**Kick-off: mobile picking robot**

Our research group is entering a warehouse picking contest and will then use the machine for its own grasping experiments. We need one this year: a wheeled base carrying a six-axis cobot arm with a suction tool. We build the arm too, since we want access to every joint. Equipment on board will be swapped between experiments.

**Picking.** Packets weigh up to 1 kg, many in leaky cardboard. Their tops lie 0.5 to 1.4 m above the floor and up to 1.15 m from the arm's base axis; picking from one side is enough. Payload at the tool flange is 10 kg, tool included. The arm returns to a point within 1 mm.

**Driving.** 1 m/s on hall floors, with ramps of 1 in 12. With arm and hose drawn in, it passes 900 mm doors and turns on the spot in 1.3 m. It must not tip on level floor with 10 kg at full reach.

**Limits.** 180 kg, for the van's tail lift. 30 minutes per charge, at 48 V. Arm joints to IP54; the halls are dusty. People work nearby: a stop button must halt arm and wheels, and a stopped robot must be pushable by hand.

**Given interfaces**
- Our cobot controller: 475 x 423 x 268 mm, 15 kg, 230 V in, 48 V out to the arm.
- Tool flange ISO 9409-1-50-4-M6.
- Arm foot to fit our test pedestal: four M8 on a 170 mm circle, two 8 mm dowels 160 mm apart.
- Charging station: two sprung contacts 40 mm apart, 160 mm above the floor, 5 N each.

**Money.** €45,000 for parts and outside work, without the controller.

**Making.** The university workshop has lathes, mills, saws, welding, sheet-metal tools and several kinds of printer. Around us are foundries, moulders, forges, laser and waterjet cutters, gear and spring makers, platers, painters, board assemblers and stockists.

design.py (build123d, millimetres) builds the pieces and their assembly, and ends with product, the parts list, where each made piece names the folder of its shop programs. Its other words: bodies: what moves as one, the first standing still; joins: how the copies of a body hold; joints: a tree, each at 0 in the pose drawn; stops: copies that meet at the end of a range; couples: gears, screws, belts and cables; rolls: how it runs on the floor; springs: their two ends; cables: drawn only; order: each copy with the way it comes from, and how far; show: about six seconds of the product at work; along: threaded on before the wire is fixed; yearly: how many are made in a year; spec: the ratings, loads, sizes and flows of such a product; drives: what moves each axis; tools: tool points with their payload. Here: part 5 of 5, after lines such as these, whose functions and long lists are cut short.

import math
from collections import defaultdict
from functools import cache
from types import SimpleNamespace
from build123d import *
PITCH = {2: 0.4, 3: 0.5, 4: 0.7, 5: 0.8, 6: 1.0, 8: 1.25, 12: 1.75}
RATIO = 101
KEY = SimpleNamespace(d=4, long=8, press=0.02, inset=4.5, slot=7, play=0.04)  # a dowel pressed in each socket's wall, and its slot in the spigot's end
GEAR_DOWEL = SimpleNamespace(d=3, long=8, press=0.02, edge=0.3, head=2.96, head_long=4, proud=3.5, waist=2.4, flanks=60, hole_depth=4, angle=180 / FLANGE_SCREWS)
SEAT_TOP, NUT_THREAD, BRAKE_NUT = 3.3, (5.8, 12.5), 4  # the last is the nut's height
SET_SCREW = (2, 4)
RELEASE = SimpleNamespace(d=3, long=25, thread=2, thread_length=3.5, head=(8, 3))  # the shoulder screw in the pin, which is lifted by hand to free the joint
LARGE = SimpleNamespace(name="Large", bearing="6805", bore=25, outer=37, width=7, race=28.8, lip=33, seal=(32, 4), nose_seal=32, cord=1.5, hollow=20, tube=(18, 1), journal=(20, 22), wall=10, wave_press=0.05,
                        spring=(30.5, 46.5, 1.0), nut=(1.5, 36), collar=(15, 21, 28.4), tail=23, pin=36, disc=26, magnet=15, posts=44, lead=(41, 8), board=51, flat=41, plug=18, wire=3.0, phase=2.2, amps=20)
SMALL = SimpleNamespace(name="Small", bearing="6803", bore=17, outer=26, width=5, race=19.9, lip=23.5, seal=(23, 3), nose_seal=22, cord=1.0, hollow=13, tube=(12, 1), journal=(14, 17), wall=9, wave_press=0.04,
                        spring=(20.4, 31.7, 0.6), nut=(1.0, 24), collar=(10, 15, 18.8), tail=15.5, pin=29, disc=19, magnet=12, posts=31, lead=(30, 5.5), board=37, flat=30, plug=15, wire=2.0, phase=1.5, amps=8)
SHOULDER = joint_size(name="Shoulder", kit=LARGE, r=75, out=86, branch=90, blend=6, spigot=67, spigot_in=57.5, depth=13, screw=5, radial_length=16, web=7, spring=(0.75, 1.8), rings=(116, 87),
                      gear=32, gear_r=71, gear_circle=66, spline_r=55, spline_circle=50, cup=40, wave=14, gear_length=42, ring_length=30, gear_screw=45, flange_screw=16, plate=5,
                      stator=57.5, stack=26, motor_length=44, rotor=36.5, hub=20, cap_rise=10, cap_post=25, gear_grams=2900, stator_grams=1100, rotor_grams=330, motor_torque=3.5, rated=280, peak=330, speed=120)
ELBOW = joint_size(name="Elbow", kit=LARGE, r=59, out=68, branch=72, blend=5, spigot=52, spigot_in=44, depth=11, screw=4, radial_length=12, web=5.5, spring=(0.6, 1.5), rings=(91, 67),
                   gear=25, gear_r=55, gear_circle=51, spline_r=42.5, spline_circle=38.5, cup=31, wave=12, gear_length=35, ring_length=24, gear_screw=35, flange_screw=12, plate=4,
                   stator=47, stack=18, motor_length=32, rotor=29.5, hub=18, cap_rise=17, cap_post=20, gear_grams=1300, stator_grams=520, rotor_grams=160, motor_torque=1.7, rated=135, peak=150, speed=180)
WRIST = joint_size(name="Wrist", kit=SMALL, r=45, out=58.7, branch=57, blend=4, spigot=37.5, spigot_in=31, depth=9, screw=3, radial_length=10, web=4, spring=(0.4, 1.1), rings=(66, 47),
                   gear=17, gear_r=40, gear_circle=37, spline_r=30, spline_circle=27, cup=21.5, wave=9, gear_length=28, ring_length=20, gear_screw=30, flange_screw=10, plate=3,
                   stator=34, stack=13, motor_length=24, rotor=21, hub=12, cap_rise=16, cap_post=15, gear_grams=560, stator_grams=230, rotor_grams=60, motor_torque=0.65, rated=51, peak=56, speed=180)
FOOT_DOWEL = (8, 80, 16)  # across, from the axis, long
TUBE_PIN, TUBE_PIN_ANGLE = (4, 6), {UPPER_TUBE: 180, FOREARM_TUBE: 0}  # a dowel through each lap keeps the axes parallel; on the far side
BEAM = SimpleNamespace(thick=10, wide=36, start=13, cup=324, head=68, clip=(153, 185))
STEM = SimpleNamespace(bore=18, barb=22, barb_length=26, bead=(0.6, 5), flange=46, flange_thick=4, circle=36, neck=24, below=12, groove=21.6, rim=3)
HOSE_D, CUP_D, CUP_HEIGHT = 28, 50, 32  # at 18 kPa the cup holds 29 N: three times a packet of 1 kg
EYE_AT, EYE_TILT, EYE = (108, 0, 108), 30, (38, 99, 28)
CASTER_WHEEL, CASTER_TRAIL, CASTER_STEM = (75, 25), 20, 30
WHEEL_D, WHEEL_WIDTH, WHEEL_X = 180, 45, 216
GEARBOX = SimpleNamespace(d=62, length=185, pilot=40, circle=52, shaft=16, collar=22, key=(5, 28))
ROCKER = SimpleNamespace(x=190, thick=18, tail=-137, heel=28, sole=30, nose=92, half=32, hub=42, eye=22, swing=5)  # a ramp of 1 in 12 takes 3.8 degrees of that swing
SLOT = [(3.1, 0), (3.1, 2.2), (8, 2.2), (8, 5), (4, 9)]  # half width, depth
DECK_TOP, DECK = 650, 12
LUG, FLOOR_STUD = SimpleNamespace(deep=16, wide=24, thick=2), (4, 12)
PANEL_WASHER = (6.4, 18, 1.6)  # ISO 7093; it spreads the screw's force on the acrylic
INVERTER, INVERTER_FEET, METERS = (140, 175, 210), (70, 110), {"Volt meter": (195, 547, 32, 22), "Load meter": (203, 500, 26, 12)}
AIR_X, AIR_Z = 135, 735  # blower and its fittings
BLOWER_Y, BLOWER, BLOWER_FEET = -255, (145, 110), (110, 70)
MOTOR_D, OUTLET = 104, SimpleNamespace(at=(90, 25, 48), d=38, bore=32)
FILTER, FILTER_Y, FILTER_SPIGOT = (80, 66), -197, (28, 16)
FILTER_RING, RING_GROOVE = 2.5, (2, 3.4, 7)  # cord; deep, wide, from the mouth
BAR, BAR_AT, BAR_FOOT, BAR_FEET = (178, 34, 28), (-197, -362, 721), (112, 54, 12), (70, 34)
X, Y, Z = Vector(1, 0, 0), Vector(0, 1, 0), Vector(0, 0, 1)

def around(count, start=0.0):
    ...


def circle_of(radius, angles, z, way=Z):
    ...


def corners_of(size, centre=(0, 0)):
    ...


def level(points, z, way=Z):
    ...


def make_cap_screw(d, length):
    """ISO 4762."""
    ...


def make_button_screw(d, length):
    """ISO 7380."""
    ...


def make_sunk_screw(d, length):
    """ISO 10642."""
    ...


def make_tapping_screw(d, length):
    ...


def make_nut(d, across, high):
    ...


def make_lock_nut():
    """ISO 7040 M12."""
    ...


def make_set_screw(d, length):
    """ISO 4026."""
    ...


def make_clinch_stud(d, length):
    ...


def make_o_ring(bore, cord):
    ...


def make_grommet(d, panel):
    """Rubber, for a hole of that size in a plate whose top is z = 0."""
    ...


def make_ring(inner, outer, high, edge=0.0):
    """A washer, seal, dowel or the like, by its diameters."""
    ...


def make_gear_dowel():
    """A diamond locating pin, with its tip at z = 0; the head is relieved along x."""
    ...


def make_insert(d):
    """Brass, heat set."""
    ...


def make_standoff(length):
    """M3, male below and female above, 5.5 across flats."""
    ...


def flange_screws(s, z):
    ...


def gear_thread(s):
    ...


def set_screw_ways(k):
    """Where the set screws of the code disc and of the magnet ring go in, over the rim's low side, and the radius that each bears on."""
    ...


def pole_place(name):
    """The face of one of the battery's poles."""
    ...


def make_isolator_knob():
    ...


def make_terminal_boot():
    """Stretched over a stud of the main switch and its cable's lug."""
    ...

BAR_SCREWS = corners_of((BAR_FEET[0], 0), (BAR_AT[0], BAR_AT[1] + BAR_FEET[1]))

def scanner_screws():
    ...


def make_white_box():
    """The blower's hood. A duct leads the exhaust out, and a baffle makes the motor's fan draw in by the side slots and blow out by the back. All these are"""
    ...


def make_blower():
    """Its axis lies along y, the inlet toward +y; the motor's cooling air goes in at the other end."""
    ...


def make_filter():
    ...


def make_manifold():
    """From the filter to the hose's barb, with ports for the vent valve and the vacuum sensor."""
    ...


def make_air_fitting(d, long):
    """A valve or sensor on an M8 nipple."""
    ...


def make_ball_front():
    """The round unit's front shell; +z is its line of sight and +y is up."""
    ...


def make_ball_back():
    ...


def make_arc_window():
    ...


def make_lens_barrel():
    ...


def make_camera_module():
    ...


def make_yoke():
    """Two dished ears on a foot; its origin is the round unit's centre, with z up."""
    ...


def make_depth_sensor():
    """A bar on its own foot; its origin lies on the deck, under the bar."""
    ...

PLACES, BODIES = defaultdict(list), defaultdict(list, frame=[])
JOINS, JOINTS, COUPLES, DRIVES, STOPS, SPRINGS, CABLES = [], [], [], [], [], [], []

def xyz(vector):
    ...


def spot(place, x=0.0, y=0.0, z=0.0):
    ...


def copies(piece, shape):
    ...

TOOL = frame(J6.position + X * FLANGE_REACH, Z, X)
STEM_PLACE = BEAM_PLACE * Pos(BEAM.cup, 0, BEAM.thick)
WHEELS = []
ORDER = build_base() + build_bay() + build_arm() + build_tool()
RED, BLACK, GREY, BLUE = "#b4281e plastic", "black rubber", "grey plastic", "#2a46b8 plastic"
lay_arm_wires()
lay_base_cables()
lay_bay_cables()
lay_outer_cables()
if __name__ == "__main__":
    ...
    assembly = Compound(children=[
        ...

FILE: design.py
        *copies("Main switch knob", make_isolator_knob()),  # Main switch knob
        *copies("Terminal boot", make_terminal_boot()),  # Terminal boot
        *copies("Nut M22", make_nut(22, 27, 5)),  # Nut M22
        *copies("Grommet 20", make_grommet(20, DECK)),  # Grommet 20
        *copies("Grommet 24", make_grommet(24, DECK)),  # Grommet 24
        *copies("Grommet 40", make_grommet(40, DECK)),  # Grommet 40
        *copies("White box", make_white_box()),  # White box
        *copies("Manifold", make_manifold()),  # Manifold
        *copies("Ball front", make_ball_front()),  # Ball front
        *copies("Ball back", make_ball_back()),  # Ball back
        *copies("Arc window", make_arc_window()),  # Arc window
        *copies("Yoke", make_yoke()),  # Yoke
        *copies("Lens barrel", make_lens_barrel()),  # Lens barrel
        *copies("Lens glass", make_ring(0, 50, 4, 0.5)),  # Lens glass
        *copies("Camera module", make_camera_module()),  # Camera module
        *copies("Depth sensor", make_depth_sensor()),  # Depth sensor
        *copies("Blower", make_blower()),  # Blower
        *copies("Filter", make_filter()),  # Filter
        *copies("Filter ring", make_o_ring(FILTER_SPIGOT[0], FILTER_RING)),  # Filter ring
        *copies("Vent valve", make_air_fitting(26, 35)),  # Vent valve
        *copies("Vacuum sensor", make_air_fitting(18, 30)),  # Vacuum sensor
        *copies("Nut M12", make_nut(12, 18, 10.8)),  # Nut M12
        *copies("Lock nut M12", make_lock_nut()),  # Lock nut M12
        *copies("Nut M4", make_nut(4, 7, 3.2)),  # Nut M4
        *copies("Clinch stud M4x12", make_clinch_stud(*FLOOR_STUD)),  # Clinch stud M4x12
        *copies("Washer M4", make_ring(4.3, 9, 0.8)),  # Washer M4
        *copies("Insert M4", make_insert(4)),  # Insert M4
        *copies("Insert M6", make_insert(6)),  # Insert M6
        *copies("Insert M8", make_insert(8)),  # Insert M8
        *copies("Washer M6", make_ring(6.4, 12, 1.6)),  # Washer M6
        *copies("Wide washer M6", make_ring(*PANEL_WASHER)),  # Wide washer M6
        *copies("Dowel 8x16", make_ring(0, FOOT_DOWEL[0], FOOT_DOWEL[2], 0.8)),  # Dowel 8x16
        *copies("Dowel 6x12", make_ring(0, 6, 12, 0.6)),  # Dowel 6x12
        *copies("Dowel 4x8", make_ring(0, KEY.d, KEY.long, 0.4)),  # Dowel 4x8
        *copies("Dowel 4x6", make_ring(0, *TUBE_PIN, 0.4)),  # Dowel 4x6
        *copies("Dowel 3x8", make_gear_dowel()),  # Dowel 3x8
        *copies("Set screw M2x4", make_set_screw(*SET_SCREW)),  # Set screw M2x4
        *copies("Button screw M3x6", make_button_screw(3, 6)),  # Button screw M3x6
        *copies("Button screw M3x8", make_button_screw(3, 8)),  # Button screw M3x8
        *copies("Button screw M3x10", make_button_screw(3, 10)),  # Button screw M3x10
        *copies("Button screw M4x8", make_button_screw(4, 8)),  # Button screw M4x8
        *copies("Button screw M4x10", make_button_screw(4, 10)),  # Button screw M4x10
        *copies("Button screw M4x12", make_button_screw(4, 12)),  # Button screw M4x12
        *copies("Button screw M4x18", make_button_screw(4, 18)),  # Button screw M4x18
        *copies("Button screw M4x20", make_button_screw(4, 20)),  # Button screw M4x20
        *copies("Button screw M6x12", make_button_screw(6, 12)),  # Button screw M6x12
        *copies("Button screw M6x14", make_button_screw(6, 14)),  # Button screw M6x14
        *copies("Button screw M6x16", make_button_screw(6, 16)),  # Button screw M6x16
        *copies("Button screw M6x20", make_button_screw(6, 20)),  # Button screw M6x20
        *copies("Cap screw M3x10", make_cap_screw(3, 10)),  # Cap screw M3x10
        *copies("Cap screw M3x30", make_cap_screw(3, 30)),  # Cap screw M3x30
        *copies("Cap screw M4x10", make_cap_screw(4, 10)),  # Cap screw M4x10
        *copies("Cap screw M4x12", make_cap_screw(4, 12)),  # Cap screw M4x12
        *copies("Cap screw M4x35", make_cap_screw(4, 35)),  # Cap screw M4x35
        *copies("Cap screw M5x10", make_cap_screw(5, 10)),  # Cap screw M5x10
        *copies("Cap screw M5x16", make_cap_screw(5, 16)),  # Cap screw M5x16
        *copies("Cap screw M5x25", make_cap_screw(5, 25)),  # Cap screw M5x25
        *copies("Cap screw M5x45", make_cap_screw(5, 45)),  # Cap screw M5x45
        *copies("Cap screw M6x12", make_cap_screw(6, 12)),  # Cap screw M6x12
        *copies("Cap screw M6x20", make_cap_screw(6, 20)),  # Cap screw M6x20
        *copies("Cap screw M6x30", make_cap_screw(6, 30)),  # Cap screw M6x30
        *copies("Cap screw M8x22", make_cap_screw(8, 22)),  # Cap screw M8x22
        *copies("Cap screw M8x25", make_cap_screw(8, 25)),  # Cap screw M8x25
        *copies("Cap screw M8x40", make_cap_screw(8, 40)),  # Cap screw M8x40
        *copies("Standoff M3x10", make_standoff(10)),  # Standoff M3x10
        *copies("Standoff M3x15", make_standoff(15)),  # Standoff M3x15
        *copies("Standoff M3x20", make_standoff(20)),  # Standoff M3x20
        *copies("Standoff M3x25", make_standoff(25)),  # Standoff M3x25
        *copies("Sunk screw M3x10", make_sunk_screw(3, 10)),  # Sunk screw M3x10
        *copies("Sunk screw M4x12", make_sunk_screw(4, 12)),  # Sunk screw M4x12
        *copies("Sunk screw M5x12", make_sunk_screw(5, 12)),  # Sunk screw M5x12
        *copies("Sunk screw M5x16", make_sunk_screw(5, 16)),  # Sunk screw M5x16
        *copies("Sunk screw M6x20", make_sunk_screw(6, 20)),  # Sunk screw M6x20
        *copies("Tapping screw 2.9x9.5", make_tapping_screw(2.9, 9.5)),  # Tapping screw 2.9x9.5
        *copies("Tapping screw 4.2x16", make_tapping_screw(4.2, 16)),  # Tapping screw 4.2x16
    ])


# ================================================================ Product
ALLOY, CAST, STEEL, STAINLESS, NYLON, EPDM = "aluminium 6061-T6", "aluminium A356", "mild steel S235", "stainless steel 304", "PA12", "rubber EPDM"
ARM_GREY, CAP_BLUE, BASE_BLUE, FRAME_GREY, CHASSIS_BLACK = "#6c6c6e paint", "#b2d3ec plastic", "#1236a0 paint", "#55555f paint", "#18181a paint"
WHITE, DARK, CREAM, BOARD_GREEN = "#ececec plastic", "#141416 plastic", "#e8dfb8 plastic", "#1e6a3a plastic"
GEARMOTOR = "brushless servo motor 48 V 200 W with planetary gearbox 25:1, encoder and power-off brake 0.8 N m, 12 W"
SOLENOID = "tubular solenoid actuator 19 x 13 with hollow plunger, pull, 48 V, 2 N at 2.5 mm on 24 W for 0.1 s, held on 1.2 W, board mount"
INVERTER_UNIT = "sine inverter 48 V to 230 V, 1 kW, in a closed case, with fan, displays, output fuse and residual current breaker"
STOP_BUTTON = "emergency stop button 22 mm, long neck, four break contacts"
RESET_UNIT = "push button 22 mm, long neck, one make contact"
RELEASE_UNIT = "key switch 22 mm, long neck, 48 V 2 A, one make and two break contacts"
MAIN_SWITCH = "battery isolator switch 48 V 100 A, flange mounted"
CASTER = "swivel castor 75 x 25, 120 kg, stem M12"


def made(name, material, finish, **more):
    return {name: {"folder": name.lower().replace(" ", "_"), "material": material, "finish": finish, **more}}


def bought(what, finish=None, grams=None, **more):
    return {"bought": what, **({"finish": finish, "grams": grams} if finish else {}), **more}


def threads(d, places, depth, pitch=None):
    return [{"male": False, "d": d, "pitch": pitch or PITCH[d], "from": xyz(place.position), "to": xyz(spot(place, z=-depth))} for place in places]


def stud(d, z0, z1, pitch=None):
    return [{"male": True, "d": d, "pitch": pitch or PITCH[d], "from": [0, 0, z0], "to": [0, 0, z1]}]


def standoff(length):
    return bought(f"hexagon spacer M3 x {length}, male and female", "brass", round(0.2 * length), threads=stud(3, 0, -5) + threads(3, [Pos(0, 0, length)], 7))


def gear_part(s, share, **more):
    return bought(f"strain wave reducer size {s.gear}, hollow, {RATIO}:1, with crossed roller bearing", "steel", round(share * s.gear_grams), **more)


def gear_o_ring(s, number):
    return bought(f"ORING {s.rings[number]}x{s.kit.cord:g}")


def hub_thread(k, number):
    way, radius = set_screw_ways(k)[number]
    return threads(SET_SCREW[0], [way], -way.position.X - radius)


def disc_spring(s):
    (inner, outer, fitted), (sheet, free) = s.kit.spring, s.spring
    return bought(f"disc spring {outer} x {inner} x {sheet}, {free} free, fitted {fitted}", "blackened steel", round(0.0062 * (outer ** 2 - inner ** 2) * sheet, 1), material="spring steel")


def brake_nut(k):
    pitch, across = k.nut
    return bought(f"thin steel nut M{k.bore} x {pitch:g}, {across} across flats", "steel", round(0.0078 * BRAKE_NUT * (0.87 * across ** 2 - 0.79 * k.bore ** 2)), threads=threads(k.bore, [Pos(0, 0, BRAKE_NUT)], BRAKE_NUT, pitch))


def motor_part(s, finish, grams):
    return bought(f"frameless servo motor {2 * s.stator:g} x {s.stack}, 48 V, {s.motor_torque} N m", finish, grams)


CUP_MOUTH = spot(STEM_PLACE, z=-BEAM.thick - CUP_HEIGHT)

product = {
    "name": "Mobile picking robot with a six-axis cobot arm",
    "yearly": 1,  # a university team's contest robot, made here with its arm
    "pieces": {
        **made("Shoulder housing", CAST, ARM_GREY),
        **made("Shoulder cap", NYLON, CAP_BLUE),
        **made("Shoulder cap gasket", "foam", BLACK),
        **made("Shoulder output flange", ALLOY, "aluminium"),
        **made("Shoulder front plate", ALLOY, "aluminium"),
        **made("Shoulder motor shaft", "alloy steel 42CrMo4", "steel"),
        **made("Shoulder cable tube", STAINLESS, "stainless steel"),
        **made("Shoulder glide ring", "acetal (POM)", "#d0d0d0 plastic"),
        **made("Shoulder band", EPDM, BLACK),
        **made("Shoulder tube end", ALLOY, "aluminium"),
        "Shoulder gear ring": gear_part(SHOULDER, 0.45),
        "Shoulder gear output": gear_part(SHOULDER, 0.42, threads=threads(SHOULDER.screw, flange_screws(SHOULDER, SHOULDER.gear_face), gear_thread(SHOULDER))),
        "Shoulder wave generator": gear_part(SHOULDER, 0.13),
        "Shoulder back O-ring": gear_o_ring(SHOULDER, 0),
        "Shoulder face O-ring": gear_o_ring(SHOULDER, 1),
        "Shoulder disc spring": disc_spring(SHOULDER),
        "Shoulder stator": motor_part(SHOULDER, "copper", SHOULDER.stator_grams),
        "Shoulder rotor": motor_part(SHOULDER, "nickel", SHOULDER.rotor_grams),
        **made("Elbow housing", CAST, ARM_GREY),
        **made("Elbow cap", NYLON, CAP_BLUE),
        **made("Elbow cap gasket", "foam", BLACK),
        **made("Elbow output flange", ALLOY, "aluminium"),
        **made("Elbow front plate", ALLOY, "aluminium"),
        **made("Elbow motor shaft", "alloy steel 42CrMo4", "steel"),
        **made("Elbow cable tube", STAINLESS, "stainless steel"),
        **made("Elbow glide ring", "acetal (POM)", "#d0d0d0 plastic"),
        **made("Elbow band", EPDM, BLACK),
        **made("Elbow tube end", ALLOY, "aluminium"),
        "Elbow gear ring": gear_part(ELBOW, 0.45),
        "Elbow gear output": gear_part(ELBOW, 0.42, threads=threads(ELBOW.screw, flange_screws(ELBOW, ELBOW.gear_face), gear_thread(ELBOW))),
        "Elbow wave generator": gear_part(ELBOW, 0.13),
        "Elbow back O-ring": gear_o_ring(ELBOW, 0),
        "Elbow face O-ring": gear_o_ring(ELBOW, 1),
        "Elbow disc spring": disc_spring(ELBOW),
        "Elbow stator": motor_part(ELBOW, "copper", ELBOW.stator_grams),
        "Elbow rotor": motor_part(ELBOW, "nickel", ELBOW.rotor_grams),
        **made("Wrist housing", CAST, ARM_GREY),
        **made("Wrist cap", NYLON, CAP_BLUE),
        **made("Wrist cap gasket", "foam", BLACK),
        **made("Wrist output flange", ALLOY, "aluminium"),
        **made("Wrist front plate", ALLOY, "aluminium"),
        **made("Wrist motor shaft", "alloy steel 42CrMo4", "steel"),
        **made("Wrist cable tube", STAINLESS, "stainless steel"),
        **made("Wrist glide ring", "acetal (POM)", "#d0d0d0 plastic"),
        **made("Wrist band", EPDM, BLACK),
        **made("Wrist tube end", ALLOY, "aluminium"),
        "Wrist gear ring": gear_part(WRIST, 0.45),
        "Wrist gear output": gear_part(WRIST, 0.42, threads=threads(WRIST.screw, flange_screws(WRIST, WRIST.gear_face), gear_thread(WRIST))),
        "Wrist wave generator": gear_part(WRIST, 0.13),
        "Wrist back O-ring": gear_o_ring(WRIST, 0),
        "Wrist face O-ring": gear_o_ring(WRIST, 1),
        "Wrist disc spring": disc_spring(WRIST),
        "Wrist stator": motor_part(WRIST, "copper", WRIST.stator_grams),
        "Wrist rotor": motor_part(WRIST, "nickel", WRIST.rotor_grams),
        **made("Large brake collar", "steel C45", "blackened steel"),
        **made("Large brake star", "steel C45", "blackened steel"),
        **made("Large pressure plate", STAINLESS, "stainless steel"),
        "Large brake lining": bought("dry friction lining 42 x 30.3 x 1, friction 0.35", "#4a4038 plastic", 1.3, material="phenolic laminate"),
        **made("Large drive board", "FR4", BOARD_GREEN),
        "Bearing 6805 inner ring": bought("BEARING 6805"),
        "Bearing 6805 outer ring": bought("BEARING 6805"),
        "Large shaft seal": bought("radial shaft seal 25 x 32 x 4, NBR", BLACK, 3, material="rubber NBR"),
        "Large nose seal": bought("radial shaft seal 24 x 32 x 4, NBR", BLACK, 3, material="rubber NBR"),
        "Large bearing shim": bought("bearing shim 31 x 37, chosen from a set in steps of 0.05", "steel", 2),
        "Large brake nut": brake_nut(LARGE),
        "Large tube bush": bought("flanged plain bearing 18 x 20 x 4, unfilled polyamide", "#d8d4c0 plastic", 0.4, material="PA6"),
        "Large cable bush": bought("slit cable bush for a 16 mm bore", BLACK, 1, material="TPE"),
        "Large code disc": bought("reflective encoder disc on a hub, 52 mm, 2500 lines", "chrome", 20, material=ALLOY, threads=hub_thread(LARGE, 0)),
        "Large magnet ring": bought("absolute encoder ring, 30 mm, 19 bit", "blackened steel", 10, threads=hub_thread(LARGE, 1)),
        "Large optical head": bought("optical encoder read head 3.3 V, for 52 mm disc", DARK, 2),
        **made("Small brake collar", "steel C45", "blackened steel"),
        **made("Small brake star", "steel C45", "blackened steel"),
        **made("Small pressure plate", STAINLESS, "stainless steel"),
        "Small brake lining": bought("dry friction lining 30 x 20.3 x 1, friction 0.35", "#4a4038 plastic", 0.7, material="phenolic laminate"),
        **made("Small drive board", "FR4", BOARD_GREEN),
        "Bearing 6803 inner ring": bought("BEARING 6803"),
        "Bearing 6803 outer ring": bought("BEARING 6803"),
        "Small shaft seal": bought("radial shaft seal 17 x 23 x 3, NBR", BLACK, 1.5, material="rubber NBR"),
        "Small nose seal": bought("radial shaft seal 16 x 22 x 3, NBR", BLACK, 1.5, material="rubber NBR"),
        "Small bearing shim": bought("bearing shim 22 x 26, chosen from a set in steps of 0.05", "steel", 0.8),
        "Small brake nut": brake_nut(SMALL),
        "Small tube bush": bought("flanged plain bearing 12 x 14 x 4, unfilled polyamide", "#d8d4c0 plastic", 0.4, material="PA6"),
        "Small cable bush": bought("slit cable bush for a 10 mm bore", BLACK, 1, material="TPE"),
        "Small code disc": bought("reflective encoder disc on a hub, 38 mm, 2500 lines", "chrome", 10, material=ALLOY, threads=hub_thread(SMALL, 0)),
        "Small magnet ring": bought("absolute encoder ring, 24 mm, 19 bit", "blackened steel", 7, threads=hub_thread(SMALL, 1)),
        "Small optical head": bought("optical encoder read head 3.3 V, for 38 mm disc", DARK, 2),
        "Magnetic head": bought("magnetic encoder read head 3.3 V", DARK, 0.2),
        "Brake solenoid": bought(SOLENOID, "zinc steel", 20),
        "Solenoid plunger": bought(SOLENOID, "steel", 4),
        "Release screw": bought("knurled shoulder screw 3 x 25, M2, stainless", "stainless steel", 2.6, threads=stud(RELEASE.thread, 0, -RELEASE.thread_length)),
        **made("Brake pin", "steel C45", "steel"),
        **made("Brake spring", "spring steel", "steel"),
        **made("Arm foot", ALLOY, "aluminium"),
        **made("Upper tube", ALLOY, "aluminium"),
        **made("Forearm tube", ALLOY, "aluminium"),
        **made("Forearm tube end", ALLOY, "aluminium"),
        **made("Forearm band", EPDM, BLACK),
        **made("Forearm elbow", CAST, ARM_GREY),
        **made("Tool flange", ALLOY, "aluminium"),
        **made("Tool board", "FR4", BOARD_GREEN),
        "Tool socket": bought("M8 panel socket, 8 pins, with its cap", "nickel", 9, threads=stud(8, 0, -8, 1.0)),
        "Upper cable tie": bought("cable tie 4.8 x 450", "#d8d8d8 plastic", 2, material="PA6"),
        "Forearm cable tie": bought("cable tie 4.8 x 370", "#d8d8d8 plastic", 2, material="PA6"),
        **made("Tool adapter", ALLOY, "aluminium"),
        **made("Tool beam", ALLOY, "#202022 paint"),
        **made("Suction stem", ALLOY, "aluminium"),
        **made("Hose clip", NYLON, DARK),
        **made("Camera bracket", NYLON, WHITE),
        "Suction cup": bought("bellows suction cup 50 mm, silicone", "#ded9b0 plastic", 14, material="silicone"),
        "Hose cuff": bought("end cuff for 22 mm suction hose", CREAM, 8, material="TPE"),
        "Worm clip": bought("worm drive hose clip DIN 3017, 20 to 32", "stainless steel", 14),
        "Tool camera": bought("stereo depth camera, USB 5 V 3 W", "#c4c6ca paint", 110, threads=threads(3, level([(6, -22.5), (6, 22.5)], -EYE[2] / 2, -Z), 6)),
        **made("Tub", STEEL, CHASSIS_BLACK),
        **made("Bulkhead", STEEL, CHASSIS_BLACK),
        **made("Battery bulkhead", STEEL, CHASSIS_BLACK),
        **made("Battery shelf", STEEL, CHASSIS_BLACK),
        **made("Board shelf", STEEL, CHASSIS_BLACK),
        **made("Shelf rib", STEEL, CHASSIS_BLACK),
        **made("Switch post", STEEL, CHASSIS_BLACK),
        **made("Chassis stud", STEEL, CHASSIS_BLACK),
        **made("Pivot bar", STEEL, CHASSIS_BLACK),
        **made("Stop pin", STEEL, CHASSIS_BLACK),
        **made("Ballast", STEEL, CHASSIS_BLACK),
        **made("Top plate", ALLOY, BASE_BLUE),
        **made("Dock shell", "steel DC01", BASE_BLUE),
        **made("Front shell", "steel DC01", BASE_BLUE),
        **made("Flat sonar bezel", NYLON, DARK),
        **made("Corner sonar bezel", NYLON, DARK),
        **made("Dock frame", NYLON, "#b9a83a plastic"),
        **made("Dock plate", "acetal (POM)", DARK),
        **made("Dock contact", "brass C260", "brass"),
        **made("Rocker", ALLOY, "aluminium"),
        **made("Rocker bush", "phosphor bronze", "bronze"),
        **made("Caster arm", STEEL, "zinc steel"),
        **made("End washer", STAINLESS, "stainless steel"),
        **made("Battery strap", "galvanised steel DX51D", "zinc steel"),
        **made("Cable comb", "acetal (POM)", DARK),
        **made("Base board", "FR4", BOARD_GREEN),
        "Sonar": bought("ultrasonic range sensor 12 V 15 mA, RS-485, with a lamp outlet", "#707070 plastic", 12),
        "Light strip": bought("self-adhesive LED strip 12 V 0.4 W", WHITE, 5, material="silicone"),
        "Service socket": bought("panel socket for the hand charger, M12", WHITE, 14, threads=stud(12, 0, -16)),
        "Wheel gearmotor": bought(GEARMOTOR, "#303234 paint", 2700, threads=threads(5, circle_of(GEARBOX.circle / 2, around(4, 45), 0), 10)),
        "Wheel gearmotor shaft": bought(GEARMOTOR, "steel", 300, threads=threads(6, [Pos(0, 0, WHEEL_X - ROCKER.x + WHEEL_WIDTH - 1)], 16)),
        "Wheel key": bought("parallel key ISO 773, 5 x 5 x 28", "steel", 5),
        "Drive wheel": bought("drive wheel 180 x 45, polyurethane on aluminium, keyed bore 16", "#3a3a3c plastic", 1400),
        "Caster stem": bought(CASTER, "zinc steel", 150, threads=stud(12, 0, CASTER_STEM)),
        "Caster fork": bought(CASTER, "zinc steel", 220),
        "Caster wheel": bought(CASTER, "#3a3a3c plastic", 130),
        "Battery": bought("LiFePO4 battery 48 V 20 Ah with two handles, protection board, thermistor, and a fused charge port behind a diode", "#26303a paint", 11000, threads=threads(8, [pole_place("plus")], 12)),
        "Main fuse": bought("battery terminal fuse 58 V 60 A, M8", DARK, 45, threads=stud(8, 0, -10)),
        "Battery pad": bought("self-adhesive foam pad 50 x 44 x 4.5", BLACK, 2, material="foam"),
        "Shelf grommet": bought("rubber grommet for a 24 mm hole in 8 mm plate", BLACK, 3, material=EPDM),
        "Wheel driver": bought("brushless servo driver 48 V 15 A with soft start, quick-stop input, brake output and brake release input", "#303234 paint", 380),
        "Contactor": bought("DC contactor 48 V 50 A, coil 48 V 3 W, with mirror contact", DARK, 300),
        "Safety relay": bought("two-channel safety relay 48 V 3 W, with monitored reset, one instant and two delayed contacts", "#d8b400 plastic", 200),
        "Fuse block": bought("fuse block 58 V with fuses of 30, 30, 15, 10 and 2 A, and a negative bar", DARK, 220),
        **made("Riser", "aluminium 6063-T6", FRAME_GREY),
        **made("End rail", "aluminium 6063-T6", "aluminium"),
        **made("Post", "aluminium 6063-T6", FRAME_GREY),
        **made("Side rail", "aluminium 6063-T6", FRAME_GREY),
        **made("Cross rail", "aluminium 6063-T6", FRAME_GREY),
        **made("Riser cap", NYLON, "#7c7c80 plastic"),
        **made("Bay floor", "aluminium 5052-H32", CHASSIS_BLACK),
        **made("Right panel", "acrylic", DARK),
        **made("Left panel", "acrylic", DARK),
        **made("End panel", "acrylic", DARK),
        **made("Inverter stand", "steel DC01", CHASSIS_BLACK),
        **made("Scanner bracket", NYLON, WHITE),
        **made("Deck", ALLOY, "#77777a paint"),
        "Port trim": bought("self-adhesive edge trim for 4 mm sheet", BLACK, 9, material=EPDM),
        "Earth bar": bought("brass earth bar, 4 ways", "brass", 60),
        "Gusset": bought("corner bracket for 30-series profile", "#8a8a8e paint", 26, material="aluminium A380"),
        "Slot nut": bought("slot nut M6 for 30-series profile", "zinc steel", 6, threads=threads(6, [Pos(0, 0, -SLOT[1][1])], 4.7)),
        "Arm controller": bought("cobot controller 230 V, with 48 V supply and safety board", CHASSIS_BLACK, 15000),
        "Computer": bought("computer with graphics card, 12 V 200 W", "#0c0c0e plastic", 5000),
        "Inverter": bought(INVERTER_UNIT, CHASSIS_BLACK, 3200, threads=threads(4, level(corners_of(INVERTER_FEET), 0, -Z), 10)),
        "Converter": bought("DC converter 48 V to 12 V, 20 A, with outlets fused at 20, 2 and 2 A", "#6a4034 paint", 900),
        "Volt meter": bought(INVERTER_UNIT, "#e02a3a plastic", 8),
        "Load meter": bought(INVERTER_UNIT, "#3c8a70 plastic", 4),
        "USB plug": bought("USB 3 angle plug", BLUE, 8),
        "Network switch": bought("Ethernet switch, 5 ports, 12 V, on adhesive pads", CHASSIS_BLACK, 200),
        "Scanner": bought("laser scanner 270 degrees, 12 V 4 W", DARK, 170, threads=threads(3, level(scanner_screws(), 0, -Z), 7)),
        "Scanner cap": bought("laser scanner 270 degrees, 12 V 4 W", "#e07a30 plastic", 15),
        "Stop button": bought(STOP_BUTTON, "#d8b400 plastic", 35, threads=stud(22, 0, -22, 1.5)),
        "Stop button head": bought(STOP_BUTTON, RED, 12),
        "Reset button": bought(RESET_UNIT, DARK, 25, threads=stud(22, 0, -22, 1.5)),
        "Reset button head": bought(RESET_UNIT, BLUE, 2),
        "Release switch": bought(RELEASE_UNIT, DARK, 40, threads=stud(22, 0, -22, 1.5)),
        "Release switch head": bought(RELEASE_UNIT, "nickel", 10),
        "Main switch": bought(MAIN_SWITCH, DARK, 170),
        "Main switch knob": bought(MAIN_SWITCH, RED, 6),
        "Terminal boot": bought("insulating boot for an M8 stud", RED, 2, material=EPDM),
        "Nut M22": bought("lock nut M22 x 1.5", DARK, 3, threads=threads(22, [Pos(0, 0, 5)], 5, 1.5)),
        "Grommet 20": bought("rubber grommet for a 20 mm hole in 12 mm plate", BLACK, 3, material=EPDM),
        "Grommet 24": bought("rubber grommet for a 24 mm hole in 12 mm plate", BLACK, 3, material=EPDM),
        "Grommet 40": bought("rubber grommet for a 40 mm hole in 12 mm plate", BLACK, 3, material=EPDM),
        **made("White box", NYLON, WHITE),
        **made("Manifold", NYLON, WHITE),
        **made("Ball front", NYLON, WHITE),
        **made("Ball back", NYLON, WHITE),
        **made("Arc window", NYLON, DARK),
        **made("Yoke", NYLON, WHITE),
        **made("Lens barrel", ALLOY, "#161618 paint"),
        "Lens glass": bought("filter glass 50 x 4", "#1c2028 plastic", 19, material="glass"),
        "Camera module": bought("USB camera with zoom lens, 5 V 2 W", DARK, 110),
        "Depth sensor": bought("structured light depth sensor on its foot, USB 5 V 2.5 W", DARK, 230, threads=threads(4, level([(x - BAR_AT[0], y - BAR_AT[1]) for x, y in BAR_SCREWS], 0, -Z), 9)),
        "Blower": bought("brushless bypass vacuum blower 48 V 400 W, 18 kPa, with its driver, cooling fan and speed input", "zinc steel", 1500, threads=threads(4, level(corners_of(BLOWER_FEET), DECK_TOP - AIR_Z, -Z), 8)),
        "Filter": bought("inline vacuum filter, push-fit socket 38 to spigot 28", "#c8c8c8 plastic", 130),
        "Filter ring": bought("ORING 28x2.5"),
        "Vent valve": bought("solenoid vent valve 24 V 3 W, M8", DARK, 70, threads=stud(8, 0, -8)),
        "Vacuum sensor": bought("vacuum sensor 24 V, M8", "nickel", 30, threads=stud(8, 0, -8)),
        "Nut M12": bought("ISO4032 M12"),
        "Lock nut M12": bought("ISO7040 M12"),
        "Nut M4": bought("ISO4032 M4"),
        "Clinch stud M4x12": bought("STUD M4x12"),
        "Washer M4": bought("ISO7089 M4"),
        "Insert M4": bought("INSERT M4x10"),
        "Insert M6": bought("INSERT M6x10"),
        "Insert M8": bought("INSERT M8x10"),
        "Washer M6": bought("ISO7089 M6"),
        "Wide washer M6": bought("wide washer ISO 7093, 6.4 x 18 x 1.6", "blackened steel", 2.8),
        "Dowel 8x16": bought("ISO2338 8x16"),
        "Dowel 6x12": bought("ISO2338 6x12"),
        "Dowel 4x8": bought("ISO2338 4x8"),
        "Dowel 4x6": bought("ISO2338 4x6"),
        "Dowel 3x8": bought(f"diamond locating dowel pin {GEAR_DOWEL.d} m6 x {GEAR_DOWEL.long}, head {GEAR_DOWEL.head} x {GEAR_DOWEL.head_long}, hardened and ground", "steel", 0.4),
        "Set screw M2x4": bought("ISO4026 M2x4"),
        "Button screw M3x6": bought("ISO7380 M3x6"),
        "Button screw M3x8": bought("ISO7380 M3x8"),
        "Button screw M3x10": bought("ISO7380 M3x10"),
        "Button screw M4x8": bought("ISO7380 M4x8"),
        "Button screw M4x10": bought("ISO7380 M4x10"),
        "Button screw M4x12": bought("ISO7380 M4x12"),
        "Button screw M4x18": bought("ISO7380 M4x18"),
        "Button screw M4x20": bought("ISO7380 M4x20"),
        "Button screw M6x12": bought("ISO7380 M6x12"),
        "Button screw M6x14": bought("ISO7380 M6x14"),
        "Button screw M6x16": bought("ISO7380 M6x16"),
        "Button screw M6x20": bought("ISO7380 M6x20"),
        "Cap screw M3x10": bought("ISO4762 M3x10"),
        "Cap screw M3x30": bought("ISO4762 M3x30"),
        "Cap screw M4x10": bought("ISO4762 M4x10"),
        "Cap screw M4x12": bought("ISO4762 M4x12"),
        "Cap screw M4x35": bought("ISO4762 M4x35"),
        "Cap screw M5x10": bought("ISO4762 M5x10"),
        "Cap screw M5x16": bought("ISO4762 M5x16"),
        "Cap screw M5x25": bought("ISO4762 M5x25"),
        "Cap screw M5x45": bought("ISO4762 M5x45"),
        "Cap screw M6x12": bought("ISO4762 M6x12"),
        "Cap screw M6x20": bought("ISO4762 M6x20"),
        "Cap screw M6x30": bought("ISO4762 M6x30"),
        "Cap screw M8x22": bought("ISO4762 M8x22"),
        "Cap screw M8x25": bought("ISO4762 M8x25"),
        "Cap screw M8x40": bought("ISO4762 M8x40"),
        "Standoff M3x10": standoff(10),
        "Standoff M3x15": standoff(15),
        "Standoff M3x20": standoff(20),
        "Standoff M3x25": standoff(25),
        "Sunk screw M3x10": bought("ISO10642 M3x10"),
        "Sunk screw M4x12": bought("ISO10642 M4x12"),
        "Sunk screw M5x12": bought("ISO10642 M5x12"),
        "Sunk screw M5x16": bought("ISO10642 M5x16"),
        "Sunk screw M6x20": bought("ISO10642 M6x20"),
        "Tapping screw 2.9x9.5": bought("TAPPING 2.9x9.5"),
        "Tapping screw 4.2x16": bought("TAPPING 4.2x16"),
    },
    "bodies": BODIES,
    "joins": JOINS,
    "joints": JOINTS,
    "couples": COUPLES,
    "stops": STOPS,
    "springs": SPRINGS,
    "drives": DRIVES,
    "tools": [{"on": "Tool flange-1", "at": xyz(TOOL.position), "payload_kg": 10}],
    "rolls": {"along": [0, 1, 0], "wheels": WHEELS},
    "cables": CABLES,
    "order": ORDER,
    "show": [
        {"move": {"roll": 600}, "seconds": 1.3},
        {"move": {"shoulder": -12, "elbow": 6, "wrist 1": -6}, "seconds": 0.8},
        {"move": {"shoulder": 6, "elbow": 20, "wrist 1": 26}, "seconds": 0.8},
        {"move": {"base": 70, "wrist 2": -35, "wrist 3": 25}, "seconds": 1.2},
        {"move": {"shoulder": -18, "elbow": 24, "wrist 1": 6, "wrist 3": 0}, "seconds": 0.9},
        {"move": {"base": 0, "shoulder": 0, "elbow": 0, "wrist 1": 0, "wrist 2": 0, "roll": 0}, "seconds": 1.5},
    ],
    "spec": {
        "grams": 177000,
        "volts": 48,
        "flows": [{"of": "air", "in": xyz(CUP_MOUTH + Z * 3), "out": xyz(Vector(AIR_X + 40, BLOWER_Y, AIR_Z) + Vector(OUTLET.at)), "bore": STEM.bore}],
        "mates": [["Tool flange-1", "PCD 50"], ["Arm foot-1", "PCD 170"]],
    },
}
